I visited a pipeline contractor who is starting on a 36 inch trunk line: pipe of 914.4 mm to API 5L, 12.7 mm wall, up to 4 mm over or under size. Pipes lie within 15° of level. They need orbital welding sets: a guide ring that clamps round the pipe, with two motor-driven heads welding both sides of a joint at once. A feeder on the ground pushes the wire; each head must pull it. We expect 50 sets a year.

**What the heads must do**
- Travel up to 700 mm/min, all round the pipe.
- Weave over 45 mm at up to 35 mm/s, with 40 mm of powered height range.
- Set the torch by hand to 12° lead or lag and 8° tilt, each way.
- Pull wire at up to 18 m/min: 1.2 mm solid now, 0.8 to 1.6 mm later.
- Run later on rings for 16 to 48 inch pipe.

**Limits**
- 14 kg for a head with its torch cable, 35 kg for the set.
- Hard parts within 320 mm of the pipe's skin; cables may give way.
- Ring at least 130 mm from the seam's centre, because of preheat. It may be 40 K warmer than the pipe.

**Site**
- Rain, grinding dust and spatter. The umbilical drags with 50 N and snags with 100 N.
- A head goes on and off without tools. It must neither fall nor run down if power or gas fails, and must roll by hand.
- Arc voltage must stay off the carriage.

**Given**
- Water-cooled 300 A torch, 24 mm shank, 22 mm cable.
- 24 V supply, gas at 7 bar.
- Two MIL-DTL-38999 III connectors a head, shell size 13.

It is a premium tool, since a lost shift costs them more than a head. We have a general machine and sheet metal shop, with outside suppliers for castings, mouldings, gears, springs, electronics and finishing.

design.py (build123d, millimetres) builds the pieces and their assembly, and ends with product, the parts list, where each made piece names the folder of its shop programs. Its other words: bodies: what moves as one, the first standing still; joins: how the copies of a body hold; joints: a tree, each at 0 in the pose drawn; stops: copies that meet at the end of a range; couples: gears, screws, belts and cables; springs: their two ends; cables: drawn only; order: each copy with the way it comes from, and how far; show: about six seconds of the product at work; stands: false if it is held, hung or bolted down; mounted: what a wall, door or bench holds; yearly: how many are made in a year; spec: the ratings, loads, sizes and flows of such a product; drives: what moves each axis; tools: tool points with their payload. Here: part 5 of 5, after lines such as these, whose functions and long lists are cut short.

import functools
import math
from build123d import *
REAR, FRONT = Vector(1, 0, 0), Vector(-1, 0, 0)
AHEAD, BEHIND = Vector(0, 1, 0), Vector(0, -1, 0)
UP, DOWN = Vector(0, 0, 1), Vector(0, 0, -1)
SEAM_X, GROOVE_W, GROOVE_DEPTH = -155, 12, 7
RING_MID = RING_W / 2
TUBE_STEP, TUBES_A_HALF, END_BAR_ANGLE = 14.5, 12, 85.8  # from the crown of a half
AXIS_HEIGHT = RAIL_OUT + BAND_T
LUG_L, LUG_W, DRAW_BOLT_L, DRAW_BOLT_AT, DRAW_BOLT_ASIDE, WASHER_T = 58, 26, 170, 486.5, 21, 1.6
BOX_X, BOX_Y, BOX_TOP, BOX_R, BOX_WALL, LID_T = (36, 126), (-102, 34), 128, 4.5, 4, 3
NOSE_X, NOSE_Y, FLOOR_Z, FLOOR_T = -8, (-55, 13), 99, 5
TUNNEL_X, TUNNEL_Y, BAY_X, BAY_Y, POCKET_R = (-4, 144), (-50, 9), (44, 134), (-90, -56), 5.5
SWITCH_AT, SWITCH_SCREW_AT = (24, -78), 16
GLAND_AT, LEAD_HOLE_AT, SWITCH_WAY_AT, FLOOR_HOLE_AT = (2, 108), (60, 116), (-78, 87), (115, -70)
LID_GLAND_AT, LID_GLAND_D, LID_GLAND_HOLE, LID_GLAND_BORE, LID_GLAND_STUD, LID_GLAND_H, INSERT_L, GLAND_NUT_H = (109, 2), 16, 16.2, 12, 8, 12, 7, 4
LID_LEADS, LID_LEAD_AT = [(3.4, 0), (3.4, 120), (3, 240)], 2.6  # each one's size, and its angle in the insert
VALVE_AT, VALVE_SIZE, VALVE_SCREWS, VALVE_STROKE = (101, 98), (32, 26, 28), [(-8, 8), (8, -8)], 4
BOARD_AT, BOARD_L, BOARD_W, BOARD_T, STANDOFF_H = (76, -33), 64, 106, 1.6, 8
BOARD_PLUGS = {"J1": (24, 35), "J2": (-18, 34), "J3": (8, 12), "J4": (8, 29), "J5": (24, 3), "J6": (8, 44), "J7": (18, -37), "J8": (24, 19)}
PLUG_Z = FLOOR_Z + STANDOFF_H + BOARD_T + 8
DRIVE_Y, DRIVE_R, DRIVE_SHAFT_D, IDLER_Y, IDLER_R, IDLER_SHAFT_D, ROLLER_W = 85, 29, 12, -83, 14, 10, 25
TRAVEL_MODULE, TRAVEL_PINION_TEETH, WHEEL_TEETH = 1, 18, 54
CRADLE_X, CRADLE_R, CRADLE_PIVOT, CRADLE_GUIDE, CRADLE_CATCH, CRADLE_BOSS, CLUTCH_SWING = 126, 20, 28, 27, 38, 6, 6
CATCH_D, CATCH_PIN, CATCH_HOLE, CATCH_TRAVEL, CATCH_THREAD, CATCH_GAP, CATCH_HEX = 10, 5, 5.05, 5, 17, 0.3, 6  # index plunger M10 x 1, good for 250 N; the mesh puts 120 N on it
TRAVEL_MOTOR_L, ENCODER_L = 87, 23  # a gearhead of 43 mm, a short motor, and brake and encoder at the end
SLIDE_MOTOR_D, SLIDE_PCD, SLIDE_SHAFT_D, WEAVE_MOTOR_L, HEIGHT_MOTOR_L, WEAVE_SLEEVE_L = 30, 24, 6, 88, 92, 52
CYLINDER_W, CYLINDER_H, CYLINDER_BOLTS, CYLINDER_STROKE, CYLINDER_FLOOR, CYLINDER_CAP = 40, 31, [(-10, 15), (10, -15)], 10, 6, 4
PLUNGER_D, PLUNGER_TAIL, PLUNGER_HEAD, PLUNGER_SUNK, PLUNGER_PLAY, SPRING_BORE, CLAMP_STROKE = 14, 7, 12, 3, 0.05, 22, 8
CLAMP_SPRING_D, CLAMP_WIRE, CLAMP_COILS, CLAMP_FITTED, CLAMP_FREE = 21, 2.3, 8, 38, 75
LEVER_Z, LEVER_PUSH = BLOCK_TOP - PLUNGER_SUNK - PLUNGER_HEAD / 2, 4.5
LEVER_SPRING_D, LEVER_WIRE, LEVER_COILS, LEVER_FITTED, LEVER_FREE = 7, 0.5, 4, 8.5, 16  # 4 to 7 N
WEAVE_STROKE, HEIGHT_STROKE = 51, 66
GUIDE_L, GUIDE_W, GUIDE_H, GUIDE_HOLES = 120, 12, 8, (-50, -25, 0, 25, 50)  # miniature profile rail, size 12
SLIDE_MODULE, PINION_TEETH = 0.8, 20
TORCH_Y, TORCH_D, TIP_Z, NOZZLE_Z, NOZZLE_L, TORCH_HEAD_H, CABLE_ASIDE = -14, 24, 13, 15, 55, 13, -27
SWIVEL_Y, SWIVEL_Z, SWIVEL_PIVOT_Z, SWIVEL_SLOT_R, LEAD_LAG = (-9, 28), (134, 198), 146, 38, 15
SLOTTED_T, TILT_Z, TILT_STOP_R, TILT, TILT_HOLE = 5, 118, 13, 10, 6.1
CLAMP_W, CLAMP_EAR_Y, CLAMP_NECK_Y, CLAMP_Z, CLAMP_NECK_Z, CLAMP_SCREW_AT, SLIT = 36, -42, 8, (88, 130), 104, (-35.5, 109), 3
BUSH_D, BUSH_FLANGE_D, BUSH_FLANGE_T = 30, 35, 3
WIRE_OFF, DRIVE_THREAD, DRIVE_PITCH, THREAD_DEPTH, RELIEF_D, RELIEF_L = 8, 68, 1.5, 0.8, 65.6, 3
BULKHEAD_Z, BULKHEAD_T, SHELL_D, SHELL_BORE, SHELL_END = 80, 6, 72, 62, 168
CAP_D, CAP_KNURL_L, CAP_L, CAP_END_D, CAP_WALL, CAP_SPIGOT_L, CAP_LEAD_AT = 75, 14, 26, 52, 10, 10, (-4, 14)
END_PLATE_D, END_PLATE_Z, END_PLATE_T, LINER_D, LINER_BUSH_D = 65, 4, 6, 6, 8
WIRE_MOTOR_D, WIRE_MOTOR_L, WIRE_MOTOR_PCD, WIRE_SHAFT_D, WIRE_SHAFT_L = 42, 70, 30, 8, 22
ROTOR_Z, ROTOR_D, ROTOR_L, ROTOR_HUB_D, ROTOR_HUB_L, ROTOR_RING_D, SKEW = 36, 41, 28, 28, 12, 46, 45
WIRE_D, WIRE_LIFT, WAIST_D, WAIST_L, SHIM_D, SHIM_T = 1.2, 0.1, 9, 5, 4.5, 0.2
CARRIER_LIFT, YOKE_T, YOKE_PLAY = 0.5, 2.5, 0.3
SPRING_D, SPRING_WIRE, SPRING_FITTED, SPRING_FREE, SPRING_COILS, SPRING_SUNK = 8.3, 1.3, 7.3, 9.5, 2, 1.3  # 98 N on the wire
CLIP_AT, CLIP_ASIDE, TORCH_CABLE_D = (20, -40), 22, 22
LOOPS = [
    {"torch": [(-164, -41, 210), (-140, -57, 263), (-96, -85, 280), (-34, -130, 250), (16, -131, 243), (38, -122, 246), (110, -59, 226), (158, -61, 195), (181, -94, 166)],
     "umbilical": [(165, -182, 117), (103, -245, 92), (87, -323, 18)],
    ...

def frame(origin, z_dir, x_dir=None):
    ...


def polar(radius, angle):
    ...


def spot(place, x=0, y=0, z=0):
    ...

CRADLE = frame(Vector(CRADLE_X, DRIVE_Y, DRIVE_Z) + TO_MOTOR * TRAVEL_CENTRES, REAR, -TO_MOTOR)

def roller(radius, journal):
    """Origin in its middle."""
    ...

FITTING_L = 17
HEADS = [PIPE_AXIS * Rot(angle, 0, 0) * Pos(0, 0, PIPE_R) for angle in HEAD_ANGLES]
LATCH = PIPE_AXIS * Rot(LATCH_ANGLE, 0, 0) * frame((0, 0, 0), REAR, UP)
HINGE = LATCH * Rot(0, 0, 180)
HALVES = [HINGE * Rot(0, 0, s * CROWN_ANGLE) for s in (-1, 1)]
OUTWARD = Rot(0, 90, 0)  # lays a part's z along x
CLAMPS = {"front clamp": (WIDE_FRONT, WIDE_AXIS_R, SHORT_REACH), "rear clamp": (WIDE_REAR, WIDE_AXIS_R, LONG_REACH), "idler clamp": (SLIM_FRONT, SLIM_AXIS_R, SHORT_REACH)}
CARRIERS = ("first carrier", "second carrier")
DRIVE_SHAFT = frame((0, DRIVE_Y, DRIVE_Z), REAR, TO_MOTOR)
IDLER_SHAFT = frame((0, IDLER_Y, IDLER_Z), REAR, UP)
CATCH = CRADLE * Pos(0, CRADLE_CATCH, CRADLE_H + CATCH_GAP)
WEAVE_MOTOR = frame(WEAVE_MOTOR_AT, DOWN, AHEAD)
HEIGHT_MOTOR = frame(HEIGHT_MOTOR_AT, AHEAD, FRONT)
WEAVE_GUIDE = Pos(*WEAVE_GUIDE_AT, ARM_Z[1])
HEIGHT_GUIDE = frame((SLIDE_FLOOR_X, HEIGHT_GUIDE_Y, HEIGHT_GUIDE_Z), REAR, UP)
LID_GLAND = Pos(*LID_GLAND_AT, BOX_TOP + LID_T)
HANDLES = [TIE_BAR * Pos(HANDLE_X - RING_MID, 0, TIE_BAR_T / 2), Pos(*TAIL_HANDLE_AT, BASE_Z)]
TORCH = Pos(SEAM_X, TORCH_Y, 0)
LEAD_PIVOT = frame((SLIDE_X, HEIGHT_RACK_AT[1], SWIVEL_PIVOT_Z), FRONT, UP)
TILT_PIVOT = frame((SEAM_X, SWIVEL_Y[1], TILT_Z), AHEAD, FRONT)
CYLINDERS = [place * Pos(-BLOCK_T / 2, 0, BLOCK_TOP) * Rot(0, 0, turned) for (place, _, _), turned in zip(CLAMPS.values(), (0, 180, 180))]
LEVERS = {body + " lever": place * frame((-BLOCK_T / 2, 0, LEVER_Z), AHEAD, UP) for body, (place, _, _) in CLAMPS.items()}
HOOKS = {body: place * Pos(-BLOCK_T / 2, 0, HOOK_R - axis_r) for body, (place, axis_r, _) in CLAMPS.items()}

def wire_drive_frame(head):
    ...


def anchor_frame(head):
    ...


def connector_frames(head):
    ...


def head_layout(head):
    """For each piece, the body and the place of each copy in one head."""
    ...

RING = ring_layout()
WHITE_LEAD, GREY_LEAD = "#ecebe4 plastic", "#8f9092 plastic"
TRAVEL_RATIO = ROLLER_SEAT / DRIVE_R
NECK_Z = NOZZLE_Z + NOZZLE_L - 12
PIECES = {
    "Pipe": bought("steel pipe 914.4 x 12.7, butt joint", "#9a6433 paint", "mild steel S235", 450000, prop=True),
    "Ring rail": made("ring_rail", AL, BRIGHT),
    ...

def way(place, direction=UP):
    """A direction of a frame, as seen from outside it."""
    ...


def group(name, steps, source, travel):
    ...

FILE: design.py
class Head:
    """One head's copies, joints, cables and steps, in the product's frame."""

    def __init__(self, index):
        self.index, self.place, self.layout = index, HEADS[index], head_layout(index)
        self.side = ("lower", "upper")[index]

    def name(self, what):
        return f"{self.side} {what}"

    def copy(self, piece, k=0):
        return f"{piece}-{self.index * len(self.layout[piece]) + k + 1}"

    def pick(self, item):
        return self.copy(item) if isinstance(item, str) else self.copy(*item)

    def frame(self, piece, k=0):
        return self.layout[piece][k][1]

    def point(self, at):
        return [round(v, 4) for v in spot(self.place, *at)]

    def way(self, direction):
        return way(self.place, direction)

    def bodies(self):
        bodies = {}
        for piece, copies in self.layout.items():
            for k, (body, _) in enumerate(copies):
                bodies.setdefault(self.name(body), []).append(self.copy(piece, k))
        return bodies

    def joins(self):
        pressed = [("Drive wheel", "Wheel pin"), ("Motor sleeve", "Travel motor"), ("Weave sleeve", "Weave motor"), ("Liner collet", "End plate"),
                   ("Cable gland", "Housing"), ("Lead bush", "Housing"), ("Lead sleeve", "Drive cap"), (("Stop pin", 4), "Torch clamp"),
                   ("Short axle", "Long plunger"), ("Long axle", ("Long plunger", 1)), (("Short axle", 1), "Short plunger")]
        pressed += [(("Dowel", k), ("Idler block", k // 2 - 1) if 2 <= k < 6 else "Housing") for k in range(len(self.layout["Dowel"]))]
        pressed += [(("Cylinder cap", k), ("Clamp cylinder", k)) for k in range(len(CLAMPS))]
        for k in range(4):
            pressed += [(("Balance weight", k), ("Roller carrier", k // 2)), (("Feed bearing inner", k), ("Roller pin", k // 2)), (("Feed bearing outer", k), ("Feed roller", k // 2))]
        for k in range(2):
            pressed += [(("Shaft bearing inner", k), "Drive shaft"), (("Idler bearing inner", k), "Idler shaft"), (("Stop pin", k), "Cross arm"), (("Stop pin", k + 2), "Slide body"),
                        (("Roller pin", k), ("Roller carrier", k))]
        clamped = [("Torch clamp", "Insulating bush"), ("Insulating bush", "Torch body"), ("Saddle", ("Handle", self.index)), ("Saddle jaw", ("Handle", self.index))]
        glued = [("Guide tube", "Wire motor shaft"), *[(("Wire eyelet", k), "Feed rotor") for k in range(2)]]
        snapped = [(("Hook circlip", k), axle) for k, axle in enumerate(("Short axle", "Long axle", ("Short axle", 1)))]
        snapped += [((clip, k), shaft) for clip, shaft in (("Shaft circlip", "Drive shaft"), ("Idler circlip", "Idler shaft")) for k in range(2)]
        return [[self.pick(a), self.pick(b), how] for pairs, how in ((pressed, "press"), (clamped, "clamp"), (glued, "glue"), (snapped, "snap")) for a, b in pairs]

    def joint(self, name, kind, on, moves, place, **more):
        """About or along the z of a frame in the head."""
        return {"name": self.name(name), "type": kind, "on": self.name(on), "moves": self.name(moves),
                "at": self.point(place.position), "axis": way(self.place * place), **more}

    def spin(self, body, on, place):
        return self.joint(body, "hinge", on, body, place)

    def joints(self):
        def held(*pair):
            return [self.pick(item) for item in pair]

        # Each head goes all round the pipe, but can't pass the other: the controller reads each one's place from the inclinometer on its board,
        # and keeps them 45 degrees apart
        # The low end of the height stroke is for deep grooves and for a ring on adaptor feet; on this pipe the controller stops at -12
        joints = [
            {"name": self.name("travel"), "type": "hinge", "on": "ring", "moves": self.name("tractor"), "at": [RING_MID, 0, AXIS_HEIGHT], "axis": [1, 0, 0], "range": [-180, 180]},
            self.joint("weave", "slide", "tractor", "arm", WEAVE_GUIDE * OUTWARD, range=[-WEAVE_STROKE / 2, WEAVE_STROKE / 2]),
            self.joint("height", "slide", "arm", "slide", HEIGHT_GUIDE * OUTWARD, range=[-HEIGHT_STROKE / 2, HEIGHT_STROKE / 2]),
            self.joint("lead", "hinge", "slide", "swivel", LEAD_PIVOT, range=[-LEAD_LAG, LEAD_LAG], holds_by=held("Swivel plate", "Slide body")),
            self.joint("tilt", "hinge", "swivel", "torch", TILT_PIVOT, range=[-TILT, TILT], holds_by=held("Torch clamp", "Slotted plate")),
            self.joint("wire", "hinge", "tractor", "rotor", self.frame("Feed rotor")),
            self.joint("catch", "slide", "tractor", "catch", CATCH, range=[0, CATCH_TRAVEL], holds_by=held("Catch knob", "Clutch catch")),
            self.joint("clutch", "hinge", "tractor", "cradle", CRADLE * Pos(0, -CRADLE_PIVOT), range=[0, CLUTCH_SWING], after={self.name("catch"): CATCH_TRAVEL},
                       holds_by=held("Motor cradle", "Catch knob")),
            self.joint("valve", "turn-slide", "tractor", "knob", self.frame("Valve knob"), range={"slide": [0, VALVE_STROKE], "turn": [0, 90]},
                       after={self.name("valve.turn"): 90}, holds_by=held("Valve knob", "Clamp valve")),  # turn, then pull to release
            self.joint("travel drive", "hinge", "tractor", "drive shaft", DRIVE_SHAFT, range=[-180 * TRAVEL_RATIO, 180 * TRAVEL_RATIO]),
            self.spin("idler shaft", "tractor", IDLER_SHAFT),
            self.spin("travel pinion", "cradle", CRADLE),
            self.spin("weave pinion", "tractor", WEAVE_MOTOR),
            self.spin("height pinion", "arm", HEIGHT_MOTOR),
        ]
        # A spring pulls each hook under the rail, with or without gas, and its lever locks it there. With the gas on, a thumb pushes the lever in, at some 50 N;
        # the cylinder then drives the hook down, and the lever swings it aside. Swung back, it rises and locks by itself when the gas is let off.
        for k, (body, lever) in enumerate(zip(CLAMPS, LEVERS)):
            released = {self.name(lever): -LEVER_PUSH, self.name(body + ".slide"): -CLAMP_STROKE}
            joints.append(self.joint(body, "turn-slide", "tractor", body, HOOKS[body], range={"slide": [-CLAMP_STROKE, 0], "turn": [0, 90]}, after=released, holds_by="load"))
            joints.append(self.joint(lever, "slide", body, lever, LEVERS[lever], range=[-LEVER_PUSH, 0]))
            joints.append(self.joint(body + " rod", "slide", "tractor", body + " rod", CYLINDERS[k], range=[-CYLINDER_STROKE, 0], after=released, holds_by="load"))
            joints += [self.spin(f"{body} roller {n + 1}", body, self.frame("Hook bearing outer", 2 * k + n)) for n in (0, 1)]
        for k, body in enumerate(CARRIERS):
            joints.append(self.joint(body, "slide", "rotor", body, self.frame("Roller carrier", k), range=[0, CARRIER_LIFT]))
            joints.append(self.spin(body + " roller", body, self.frame("Feed roller", k)))
        return joints

    def springs(self):
        def spring(piece, k, long, foot, top):
            place = self.frame(piece, k)
            return {"copy": self.copy(piece, k), "from": [self.name(foot), self.point(place.position)], "to": [self.name(top), self.point(spot(place, z=long))]}

        return ([spring("Feed spring", k, SPRING_FITTED, body, "rotor") for k, body in enumerate(CARRIERS)]
                + [spring("Clamp spring", k, CLAMP_FITTED, "tractor", body) for k, body in enumerate(CLAMPS)]
                + [spring("Lever spring", k, LEVER_FITTED, body, lever) for k, (body, lever) in enumerate(zip(CLAMPS, LEVERS))])

    def stops(self):
        stops = [("weave", WEAVE_STROKE / 2, "Stop pin", "Guide carriage"), ("weave", -WEAVE_STROKE / 2, ("Stop pin", 1), "Guide carriage"),
                 ("height", HEIGHT_STROKE / 2, ("Stop pin", 2), ("Guide carriage", 1)), ("height", -HEIGHT_STROKE / 2, ("Stop pin", 3), ("Guide carriage", 1))]
        for s in (-1, 1):
            stops += [("lead", s * LEAD_LAG, "Swivel plate", "Swivel clamp screw"), ("tilt", s * TILT, ("Stop pin", 4), "Slotted plate")]
        stops += [("clutch", at, "Motor cradle", "Cradle guide") for at in (0, CLUTCH_SWING)]
        stops += [(body + " rod", at, ("Cylinder rod", k), (other, k)) for k, body in enumerate(CLAMPS) for at, other in ((0, "Cylinder cap"), (-CYLINDER_STROKE, "Clamp cylinder"))]
        stops += [(lever, at, ("Hook lever", k), ("Lever keeper", k)) for k, lever in enumerate(LEVERS) for at in (0, -LEVER_PUSH)]
        stops += [(body, at, piece, "Feed rotor") for k, body in enumerate(CARRIERS) for at, piece in ((0, ("Roller carrier", k)), (CARRIER_LIFT, ("Balance weight", 2 * k)))]
        return [{"joint": self.name(joint), "at": at, "between": [self.pick(a), self.pick(b)]} for joint, at, a, b in stops]

    def couples(self):
        def couple(follows, drive, between, **more):
            return {"follows": self.name(follows), "drive": self.name(drive), "between": between, **more}

        per_degree = math.pi * SLIDE_MODULE * PINION_TEETH / 360
        band = f"Band-{3 if self.index else 1}"
        return [
            couple("travel", "travel drive", ["Band-3", self.copy("Drive roller")], ratio=1 / TRAVEL_RATIO, friction=True, planet=True),
            couple("idler shaft", "travel drive", [self.copy("Idler roller"), band], ratio=DRIVE_R / IDLER_R, friction=True, planet=True),
            couple("travel pinion", "travel drive", [self.copy("Travel pinion"), self.copy("Drive wheel")], ratio=-WHEEL_TEETH / TRAVEL_PINION_TEETH),
            couple("weave pinion", "weave", [self.copy("Slide pinion"), self.copy("Rack")], ratio=1 / per_degree),
            couple("height pinion", "height", [self.copy("Slide pinion", 1), self.copy("Rack", 1)], ratio=1 / per_degree),
        ]

    def drives(self):
        def drive(joint, fixed, moving, rated, peak, speed, **more):
            return {"joint": self.name(joint), "by": [self.pick(fixed), self.pick(moving)], "rated": rated, "peak": peak, "speed": speed, **more}

        return [
            drive("travel drive", "Travel motor", "Travel motor shaft", 6.8, 10, 29, brake=True),
            drive("weave", "Weave motor", "Weave motor shaft", 70, 105, 42.3),  # 0.6 N m on a radius of 8
            drive("height", "Height motor", "Height motor shaft", 70, 105, 25.1, brake=True),
            # 2.5 mm a turn on 0.8 mm wire: 22 m a minute. Rotor and armature, 3.5e-5 kg m2, follow the feeder's ramp of 0.2 s to that speed with 0.17 N m
            drive("wire", "Wire motor", "Wire motor shaft", 0.08, 0.2, 52500),
        ]

    def gas_flow(self):
        socket, mouth_z = CLAMP_Z[1] + BUSH_FLANGE_T + TORCH_HEAD_H + 3, NOZZLE_Z + 2
        return {"of": "argon", "bar": 0.2, "in": self.point(spot(TORCH, 0, CABLE_ASIDE, socket)), "out": self.point(spot(TORCH, 6, 0, mouth_z)), "bore": 2}

    def put(self, *items, source=None, travel=40):
        step = {"put": [self.pick(item) for item in items]}
        return [step if source is None else {**step, "from": self.way(source), "travel": travel}]

    def fit(self, piece, *which, travel=30, back=False):
        """Copies that go in along their own z, as screws do."""
        which = which or range(len(self.layout[piece]))
        return self.put(*[(piece, k) for k in which], source=way(self.frame(piece, which[0]), DOWN if back else UP), travel=travel)

    def bearing(self, kind, k, source):
        return self.put((f"{kind} bearing inner", k), (f"{kind} bearing outer", k), source=source, travel=70)

    def group(self, name, steps, source, travel):
        return group(self.name(name), steps, self.way(source), travel)

    def slide_motor(self, k, source):
        motor = ("Weave motor", "Height motor")[k]
        steps = self.put(motor, motor + " shaft") + self.fit("Slide pinion", k, back=True) + self.fit("Pinion set screw", k + 1)
        return self.group(motor.lower(), steps, source, 40) + self.fit("Motor screw", 2 * k + 2, 2 * k + 3, travel=12)

    def rollers(self, sleeve, key, roller, clip):
        """Onto both ends of a shaft."""
        steps = []
        for k, out in enumerate((FRONT, REAR)):
            steps += self.put((sleeve, k), source=out) + self.fit(key, k, travel=10) + self.put((roller, k), source=out) + self.put((clip, k), source=out, travel=10)
        return steps

    def slide_parts(self, k, out):
        first, rail = k * len(GUIDE_HOLES), self.frame("Guide rail", k)
        steps = self.put(("Guide rail", k), ("Guide carriage", k), source=out)
        for holes, clear in (((0, 1), 30), ((2, 3, 4), -30)):  # the carriage is pushed off the screws
            push = self.way(spot(rail, clear) - self.frame("Guide carriage", k).position)
            steps += [{**self.fit("Guide screw", *[first + n for n in holes])[0], "aside": {self.copy("Guide carriage", k): push}}]
        return steps + self.fit("Stop pin", 2 * k, 2 * k + 1) + self.fit("Rack", k) + self.fit("Rack screw", 2 * k, 2 * k + 1)

    def wire_drive(self):
        """The pull drive, clamped on its handle."""
        rotor = self.put("Feed rotor") + self.fit("Wire eyelet", 0) + self.fit("Wire eyelet", 1)
        for k in range(2):
            outward, inward, sides = way(self.frame("Roller carrier", k)), way(self.frame("Roller carrier", k), DOWN), (2 * k, 2 * k + 1)
            wheel = self.put(("Feed roller", k)) + [step for n in sides for step in self.bearing("Feed", n, way(self.frame("Feed bearing inner", n)))]
            carrier = (self.put(("Roller carrier", k)) + self.group(f"feed roller {k + 1}", wheel, inward, 20)
                       + self.put(*[("Roller shim", n) for n in sides], source=inward, travel=20) + self.fit("Roller pin", k))
            rotor += self.group(f"carrier {k + 1}", carrier, outward, 30) + self.fit("Balance weight", *sides, travel=40, back=True)
        rotor += [step for k in range(2) for piece in ("Feed spring", "Spring cap") for step in self.fit(piece, k)]
        rotor += self.put("Rotor ring", source=FRONT) + self.fit("Ring screw", 0) + self.fit("Ring screw", 1)
        end = self.put("End plate") + self.put("Liner collet", source=REAR)
        motor = self.put("Wire motor", "Wire motor shaft") + self.put("Guide tube", source=REAR, travel=130)
        toward_handle = way(self.frame("Saddle"))
        return (self.put("Drive shell") + self.group("wire motor", motor, REAR, 120) + self.fit("Wire motor screw")
                + self.group("feed head", rotor, FRONT, 40) + self.fit("Rotor set screw") + self.fit("Pillar") + self.group("end plate", end, FRONT, 40)
                + self.fit("End plate screw") + self.put("Drive sleeve", source=FRONT, travel=100) + self.fit("Sleeve screw")
                + self.fit("Drive cap") + self.fit("Lead sleeve") + self.fit("Inlet fitting")
                + [step for k in range(3) for step in self.fit("Cap set screw", k)] + self.fit("Saddle") + self.fit("Saddle screw")
                + self.put(("Handle", self.index), source=toward_handle) + self.fit("Saddle jaw") + self.fit("Jaw screw"))

    def handle(self, k):
        source = way(HANDLES[k])
        return self.group("wire drive", self.wire_drive(), source, 100) if k == self.index else self.put(("Handle", k), source=source, travel=80)

    def tractor(self):
        """Bearings are pressed onto their shafts first, and then slide into their seats."""
        put, fit = self.put, self.fit
        idler = (put("Idler shaft") + self.bearing("Idler", 0, FRONT) + self.bearing("Idler", 1, REAR) + put("Idler block", source=FRONT, travel=60)
                 + put(("Idler block", 1), source=REAR, travel=60) + fit("Dowel", 2, 3, 4, 5) + self.rollers("Idler sleeve", "Idler key", "Idler roller", "Idler circlip"))
        cradle = (put("Motor cradle") + put("Travel motor", "Travel motor shaft", source=FRONT) + fit("Motor screw", 0, 1) + fit("Travel pinion", back=True)
                  + fit("Pinion set screw", 0) + put("Motor sleeve", source=FRONT, travel=90))
        shaft = put("Drive shaft") + put("Drive wheel", source=REAR, travel=70) + fit("Wheel pin") + self.bearing("Shaft", 0, FRONT) + self.bearing("Shaft", 1, REAR)
        catch = put("Clutch catch", "Catch knob") + fit("Catch nut", back=True)
        rear = (put("Rear plate") + self.group("wheel", shaft, FRONT, 80) + self.group("travel motor", cradle, FRONT, 160) + fit("Cradle pivot") + fit("Cradle guide")
                + self.group("catch", catch, REAR, 30))
        front = put("Front plate") + put("Clamp valve", "Valve knob", source=REAR) + fit("Valve screw") + fit("Gas fitting", 3, 4, 5) + fit("Gas inlet")
        arm = put("Cross arm") + self.slide_parts(0, UP) + fit("Home flag") + fit("Flag screw")
        switch = put("Switch plate") + fit("Direction switch", back=True) + fit("Switch nut")
        return (put("Housing") + fit("Dowel", 0, 1) + fit("Dowel", 6, 7) + fit("Dowel", 8, 9) + self.slide_motor(0, UP) + put("Weave sleeve", source=UP, travel=80)
                + self.group("cross arm", arm, DOWN, 50) + fit("Carriage screw")
                + fit("Home sensor", 0, travel=45) + fit("Sensor nut", 0, travel=45) + fit("Standoff", travel=45) + fit("Junction board") + fit("Board screw")
                + fit("Cable gland") + fit("Lead bush", travel=10) + fit("Blanking screw") + self.group("switch", switch, UP, 40) + fit("Switch plate screw")
                + put("Deck", source=DOWN) + fit("Deck screw", 0, 1, 2, 3) + self.group("idler", idler, DOWN, 30) + fit("Idler block screw")
                + self.group("rear side", rear, REAR, 240) + fit("Plate screw", 2, 3) + self.group("front side", front, FRONT, 110) + fit("Plate screw", 0, 1)
                + put("Tie bar", source=AHEAD) + fit("Tie bar screw", 0, 1) + fit("Tie bar screw", 2, 3) + self.rollers("Shaft sleeve", "Key", "Drive roller", "Shaft circlip")
                + put("Bridge", source=FRONT) + fit("Bridge screw", 0, 1, travel=40) + put(("Bridge", 1), source=REAR) + fit("Bridge screw", 2, 3, travel=40)
                + self.handle(0) + fit("Handle screw") + self.handle(1) + fit("Deck screw", 4, 5))

    def torch_end(self):
        put, fit = self.put, self.fit
        swivel = put("Swivel plate") + put("Slotted plate", source=AHEAD) + fit("Slotted plate screw")
        torch = (put("Torch clamp") + fit("Stop pin", 4) + fit("Insulating bush", travel=50) + fit("Torch body", travel=80) + fit("Torch clamp screw", travel=40)
                 + [step for piece in ("Gas diffuser", "Contact tip", "Gas nozzle") for step in fit(piece, back=True, travel=60)])
        return (put("Upright", source=FRONT) + fit("Arm screw") + fit("Home sensor", 1) + fit("Sensor nut", 1) + self.group("height slide", put("Slide body") + self.slide_parts(1, REAR), FRONT, 40)
                + fit("Upright screw", travel=45) + self.slide_motor(1, BEHIND) + self.group("swivel", swivel, FRONT, 30) + fit("Swivel pivot") + fit("Swivel washer")
                + fit("Swivel clamp screw") + self.group("torch", torch, BEHIND, 100) + fit("Lever washer") + fit("Tilt lever"))

    def anchor(self):
        put, fit = self.put, self.fit
        bracket = put("Anchor bracket") + fit("Cable clip", back=True) + fit("Clip screw") + fit("Clip nut")
        for k in range(2):
            bracket += fit("Receptacle", k) + fit("Receptacle screw", *range(4 * k, 4 * k + 4))
        return fit("Anchor post") + self.group("anchor", bracket, UP, 60) + fit("Anchor bolt", travel=70) + fit("Cable plug", 0, back=True) + fit("Cable plug", 1, back=True)

    def clamps(self):
        put, fit, steps = self.put, self.fit, []
        corners = [("Wide block", "Long plunger", "Short axle", "Short tie", "Tie bolt"),
                   (("Wide block", 1), ("Long plunger", 1), "Long axle", "Long tie", "Long tie bolt"),
                   ("Slim block", "Short plunger", ("Short axle", 1), None, "Slim block screw")]
        for k, (body, (block, rod, axle, tie, bolts)) in enumerate(zip(CLAMPS, corners)):
            inward, out, up = [way(CLAMPS[body][0], direction) for direction in (REAR, FRONT, UP)]
            corner = (put(block) + fit("Clamp spring", k, travel=60) + put(rod, source=up, travel=100) + put(axle, source=inward) + self.bearing("Hook", 2 * k, inward)
                      + self.bearing("Hook", 2 * k + 1, inward) + fit("Hook circlip", k, travel=10) + fit("Nose screw", k)
                      + fit("Lever spring", k, travel=40) + fit("Hook lever", k) + fit("Lever keeper", k) + put(("Clamp cylinder", k), ("Cylinder cap", k), ("Cylinder rod", k), source=up)
                      + fit("Cylinder screw", 2 * k, 2 * k + 1, travel=40) + fit("Gas fitting", k))
            built, fitted = self.group(body, corner, out, 60)
            if tie:
                steps += put(tie, source=out) + [built, fitted]
            else:  # from behind, past the height motor
                steps += [built, {"put": fitted["put"], "path": [way(self.place, FRONT * 30), way(self.place, BEHIND * 150)]}]
            steps += fit(bolts, travel=95 if k == 1 else 75)
        return steps + put("End block", source=REAR) + fit("End block screw")

    def order(self):
        cover = self.put("Lid") + self.put("Lid gland", "Gland insert", source=UP) + self.fit("Gland nut")
        lid = self.put("Lid gasket", source=UP, travel=20) + self.group("lid", cover, UP, 20) + self.fit("Lid screw")
        return self.group("head", self.tractor() + self.torch_end() + lid + self.anchor(), UP, 200) + self.clamps()

    def cable(self, d, finish, *points):
        """Each point is a place, with its direction and body where these matter; elsewhere it heads for its neighbours."""
        points = [point if isinstance(point, dict) else {"at": point} for point in points]
        places, through = [Vector(point["at"]) for point in points], []
        for k, point in enumerate(points):
            legs = [(b - a).normalized() for a, b in zip(places[max(k - 1, 0):k + 1], places[max(k - 1, 0) + 1:k + 2])]
            heading = Vector(point.get("way") or sum(legs, Vector())).normalized()
            through.append([self.name(point.get("body", "tractor")), self.point(places[k]), self.way(heading)])
        return {"d": d, "finish": finish, "through": through}

    def cables(self):
        def led(at, direction=None, body="tractor"):
            return {"at": at, "way": direction, "body": body}

        def along(place, z, direction, x=0, y=0, body="tractor"):
            return led(spot(place, x, y, z), way(place, direction), body)

        def plug(name, direction):
            x, y = BOARD_PLUGS[name]
            return led((BOARD_AT[0] + x, BOARD_AT[1] + y, PLUG_Z), direction)

        def lid_lead(k, *points, to):
            d, angle = LID_LEADS[k]
            x, y = polar(LID_LEAD_AT, angle)
            through = [along(LID_GLAND, z, DOWN, x, y) for z in (LID_GLAND_H + 1, -LID_T)] + [along(LID_GLAND, PLUG_Z + 1 - BOX_TOP - LID_T, (-1, 0, -0.1), x - 12, y)]
            return self.cable(d, (WHITE_LEAD, WHITE_LEAD, GREY_LEAD)[k], *points, *through, to)

        def fitting(piece, k, direction):
            return along(self.frame(piece, k), FITTING_L - 2, direction)

        run, drive, anchor, connectors = LOOPS[self.index], wire_drive_frame(self.index), anchor_frame(self.index), connector_frames(self.index)
        clip = led(spot(anchor, CLIP_AT[0] + CLIP_ASIDE, CLIP_AT[1], -TORCH_CABLE_D / 2 - 2.5), way(anchor, BEHIND))
        torch_top, gland, fan_out = CLAMP_Z[1] + BUSH_FLANGE_T + TORCH_HEAD_H, self.frame("Cable gland"), (BOX_X[1] - BOX_WALL, *GLAND_AT)
        return [
            self.cable(TORCH_CABLE_D, "#3a3a3d rubber", along(TORCH, torch_top + 5, UP, y=CABLE_ASIDE, body="torch"), *run["torch"], clip, *run["umbilical"]),
            self.cable(LINER_D, "#d8452f plastic", along(drive, ROTOR_Z - 1, DOWN, WIRE_OFF), along(drive, -10, DOWN, WIRE_OFF), *run["liner"],
                       along(TORCH, torch_top + 10, DOWN, body="torch"), along(TORCH, NECK_Z + 9, DOWN, body="torch")),
            self.cable(8, "black plastic", along(self.frame("Inlet fitting"), 5, UP), along(self.frame("Inlet fitting"), 20, UP), *run["conduit"]),
            self.cable(WIRE_D, "copper", along(TORCH, TIP_Z + 20, DOWN, body="torch"), along(TORCH, 1, DOWN, body="torch")),
            # Between the connectors and the head, and on to the umbilical
            self.cable(4, WHITE_LEAD, *[along(drive, z, UP, *CAP_LEAD_AT) for z in (BULKHEAD_Z + BULKHEAD_T + WIRE_MOTOR_L, SHELL_END + CAP_L + 2)],
                       *run["wire motor"], along(connectors[0], -80, UP)),
            self.cable(7, GREY_LEAD, led(fan_out, REAR), along(gland, 24, UP), *run["control"], along(connectors[1], -80, UP)),
            self.cable(2.5, GREY_LEAD, led(fan_out, FRONT), (110, 2, PLUG_Z), plug("J1", FRONT)),
            self.cable(4, GREY_LEAD, led(fan_out, FRONT), (110, -3, PLUG_Z), plug("J8", (-1, -1, 0))),
            self.cable(6, "black rubber", along(connectors[0], 48, UP), *run["wire supply"]),
            self.cable(6, GREY_LEAD, along(connectors[1], 48, UP), *run["control supply"]),
            # From the board to motors, encoders, sensors and switch
            lid_lead(0, led((-73, -82, 159), (1, 0.3, 1), "arm"), (-45, -35, 178), (-15, 15, 176), (40, 15, 170), (92, 5, 164), to=plug("J4", FRONT)),
            lid_lead(1, along(self.frame("Home sensor", 1), 24, UP, body="arm"), (-54, -15, 135), (-25, 23, 168), (40, 22, 167), (89, 10, 161), to=plug("J6", FRONT)),
            lid_lead(2, along(WEAVE_MOTOR, -WEAVE_MOTOR_L, DOWN), (30, -28, 189), (68, -15, 171), (96, -4, 159), to=plug("J3", (-0.3, -1, 0))),
            self.cable(4, GREY_LEAD, along(CRADLE * frame((0, 0, 7 - TRAVEL_MOTOR_L), FRONT), 12.5, UP, body="cradle"), led((LEAD_HOLE_AT[0], BOX_Y[1] + 1, LEAD_HOLE_AT[1]), BEHIND), plug("J2", BEHIND)),
            self.cable(2.5, GREY_LEAD, along(self.frame("Home sensor"), 24, UP), led((108, -28.5, 121), FRONT), plug("J5", (-1, -0.2, -1))),
            self.cable(2.5, GREY_LEAD, led((SWITCH_AT[0] + 1, *SWITCH_WAY_AT), REAR), led((BAY_X[0] + 2, *SWITCH_WAY_AT), REAR), (98, -73, 82),
                       led((*FLOOR_HOLE_AT, FLOOR_Z), UP), plug("J7", FRONT)),
            # Clamp gas
            self.cable(6, "#2b3138 plastic", fitting("Gas inlet", 0, UP), *run["gas"]),
            self.cable(4, GREY_LEAD, fitting("Gas fitting", 0, UP), (-12, 147, 102), (8, 143, 82), (30, 148, 76), (60, 144, 85), (84, 139, 90), (99, 123, 91), fitting("Gas fitting", 3, DOWN)),
            self.cable(4, "#2b3138 plastic", fitting("Gas fitting", 1, UP), (203, 155, 106), (150, 152, 101), (120, 140, 103), (106, 116, 105), fitting("Gas fitting", 4, DOWN)),
            self.cable(4, GREY_LEAD, fitting("Gas fitting", 2, UP), (3, -160, 86), (48, -150, 78), (88, -120, 72), (138, -111, 76), (158, -88, 92), (159, -40, 92), (159, 14, 92),
                       (156, 42, 106), (141, 62, 123), (122, 86, 122), (112, 96, 103), (100, 95, 92), fitting("Gas fitting", 5, DOWN)),
        ]


def ring_order():
    def names(piece, which):
        return [f"{piece}-{k + 1}" for k in which]

    def fit(piece, which, travel=30):
        return {"put": names(piece, which), "from": way(RING[piece][which[0]]), "travel": travel}

    def rail_nut(k):
        return {"put": names("Rail nut", [k]), "path": [way(RING["Rail nut"][k], UP * 6), [20 if k % 2 else -20, 0, 0]]}

    order = [{"put": ["Pipe-1"]}]
    for h, half in enumerate(HALVES):
        crown, both = way(half, REAR), (2 * h, 2 * h + 1)
        tubes = range(h * TUBES_A_HALF, (h + 1) * TUBES_A_HALF)
        steps = [{"put": names("Ring rail", both)},
                 {"put": names("Cross tube", tubes) + names("End bar", both), "from": [1, 0, 0], "travel": 180},
                 *[fit("Rail screw", (2 * k, 2 * k + 1)) for k in tubes],
                 *[rail_nut(2 * k + n) for k in tubes for n in (0, 1)],
                 *[fit("Bar screw", range(4 * k, 4 * k + 4)) for k in both],
                 *[{"put": names("Band", [k]), "from": [s, 0, 0], "travel": 30} for k, s in zip(both, (-1, 1))]]
        order += group(f"ring half {h + 1}", steps, crown, 500)
    hinge = [{"put": ["Hinge leaf-1"]}, {"put": ["Hinge leaf-2"], "from": [-1, 0, 0], "travel": 20}, fit("Hinge bolt", [0], 85), fit("Hinge nut", [0])]
    return (order + group("hinge", hinge, way(HINGE, REAR), 30) + [{"put": names("Latch lug", (0, 1)), "from": way(LATCH, REAR), "travel": 30}]
            + [fit("Leaf screw", (k, k + 1)) for k in range(0, 8, 2)]
            + [fit("Draw bolt", (0, 1), DRAW_BOLT_L), fit("Draw spring", (0, 1), 40), fit("Draw washer", (0, 1)), fit("Draw bolt head", (0, 1)), fit("Draw washer", (2, 3), 35), fit("Draw nut", (0, 1), 35)])


BOTH = [Head(index) for index in range(len(HEADS))]


def gathered(what):
    return [item for head in BOTH for item in what(head)]


def pose(seconds, **joints):
    return {"move": {head.name(joint): value for head in BOTH for joint, value in joints.items()}, "seconds": seconds}


product = {
    "name": "Orbital pipe welding heads on a guide ring",
    "yearly": 50,
    "pieces": PIECES,
    "bodies": {"ring": [f"{piece}-{k + 1}" for piece, places in RING.items() for k in range(len(places))], **dict(gathered(lambda head: head.bodies().items()))},
    "joins": [*[[f"Band-{k}", f"Ring rail-{k}", "glue"] for k in range(1, 5)], *gathered(Head.joins)],
    "joints": gathered(Head.joints),
    "stops": gathered(Head.stops),
    "couples": gathered(Head.couples),
    "springs": gathered(Head.springs),
    "drives": gathered(Head.drives),
    "tools": [{"on": head.copy("Contact tip"), "at": head.point((SEAM_X, TORCH_Y, TIP_Z)), "payload_kg": 0.8} for head in BOTH],
    # Supply, from the controller in the power source, through the umbilical and the two connectors of each head:
    #   24 V motor rails, switched by the controller's bridges: travel 0.6 A (1.5 A peak), weave 0.5 A (1.2 A peak), height 0.3 A (0.8 A peak)
    #     and the brakes of travel and height, 0.1 A each, by the second connector (22 pins), the grey control cable and the junction board;
    #     wire motor 4 A (10 A peak) and its encoder, 5 V, by the first connector (8 pins of 7.5 A, two for each pole) and its white lead: a four-quadrant
    #     bridge holds it to the speed of the floor feeder's encoder, drives it up and brakes it on the feeder's ramps; the rollers pull 28 N before they slip
    #   24 V logic, fused at 0.5 A on the board: two home sensors, 5 V for three encoders, and 3.3 V for the inclinometer and the processor,
    #     which counts the encoders, reads sensors and direction switch, and reports on a shielded RS-485 pair, which a TVS array guards at its plug
    #   welding current 300 A at 26 V, shielding gas and cooling water in the sleeved torch cable; gas at 7 bar in the black tube, only to open the clamps
    #   The stop button on the pendant opens the contactor of the arc and all motor rails; both brakes fall in, and the springs keep the clamps shut.
    "cables": gathered(Head.cables),
    "order": ring_order() + gathered(Head.order),
    "show": [pose(0.6, height=32), pose(0.6, height=0),
             *[{**pose(0.6, **{"travel drive": -85 * k}, weave=14 * (-1) ** k, wire=720 * k), "steady": True} for k in range(1, 8)],
             pose(0.8, weave=0, height=32)],
    "stands": False,
    "mounted": ["Pipe-1"],
    "spec": {
        "grams": 30700,
        "volts": 24,
        "flows": [head.gas_flow() for head in BOTH],
    },
}
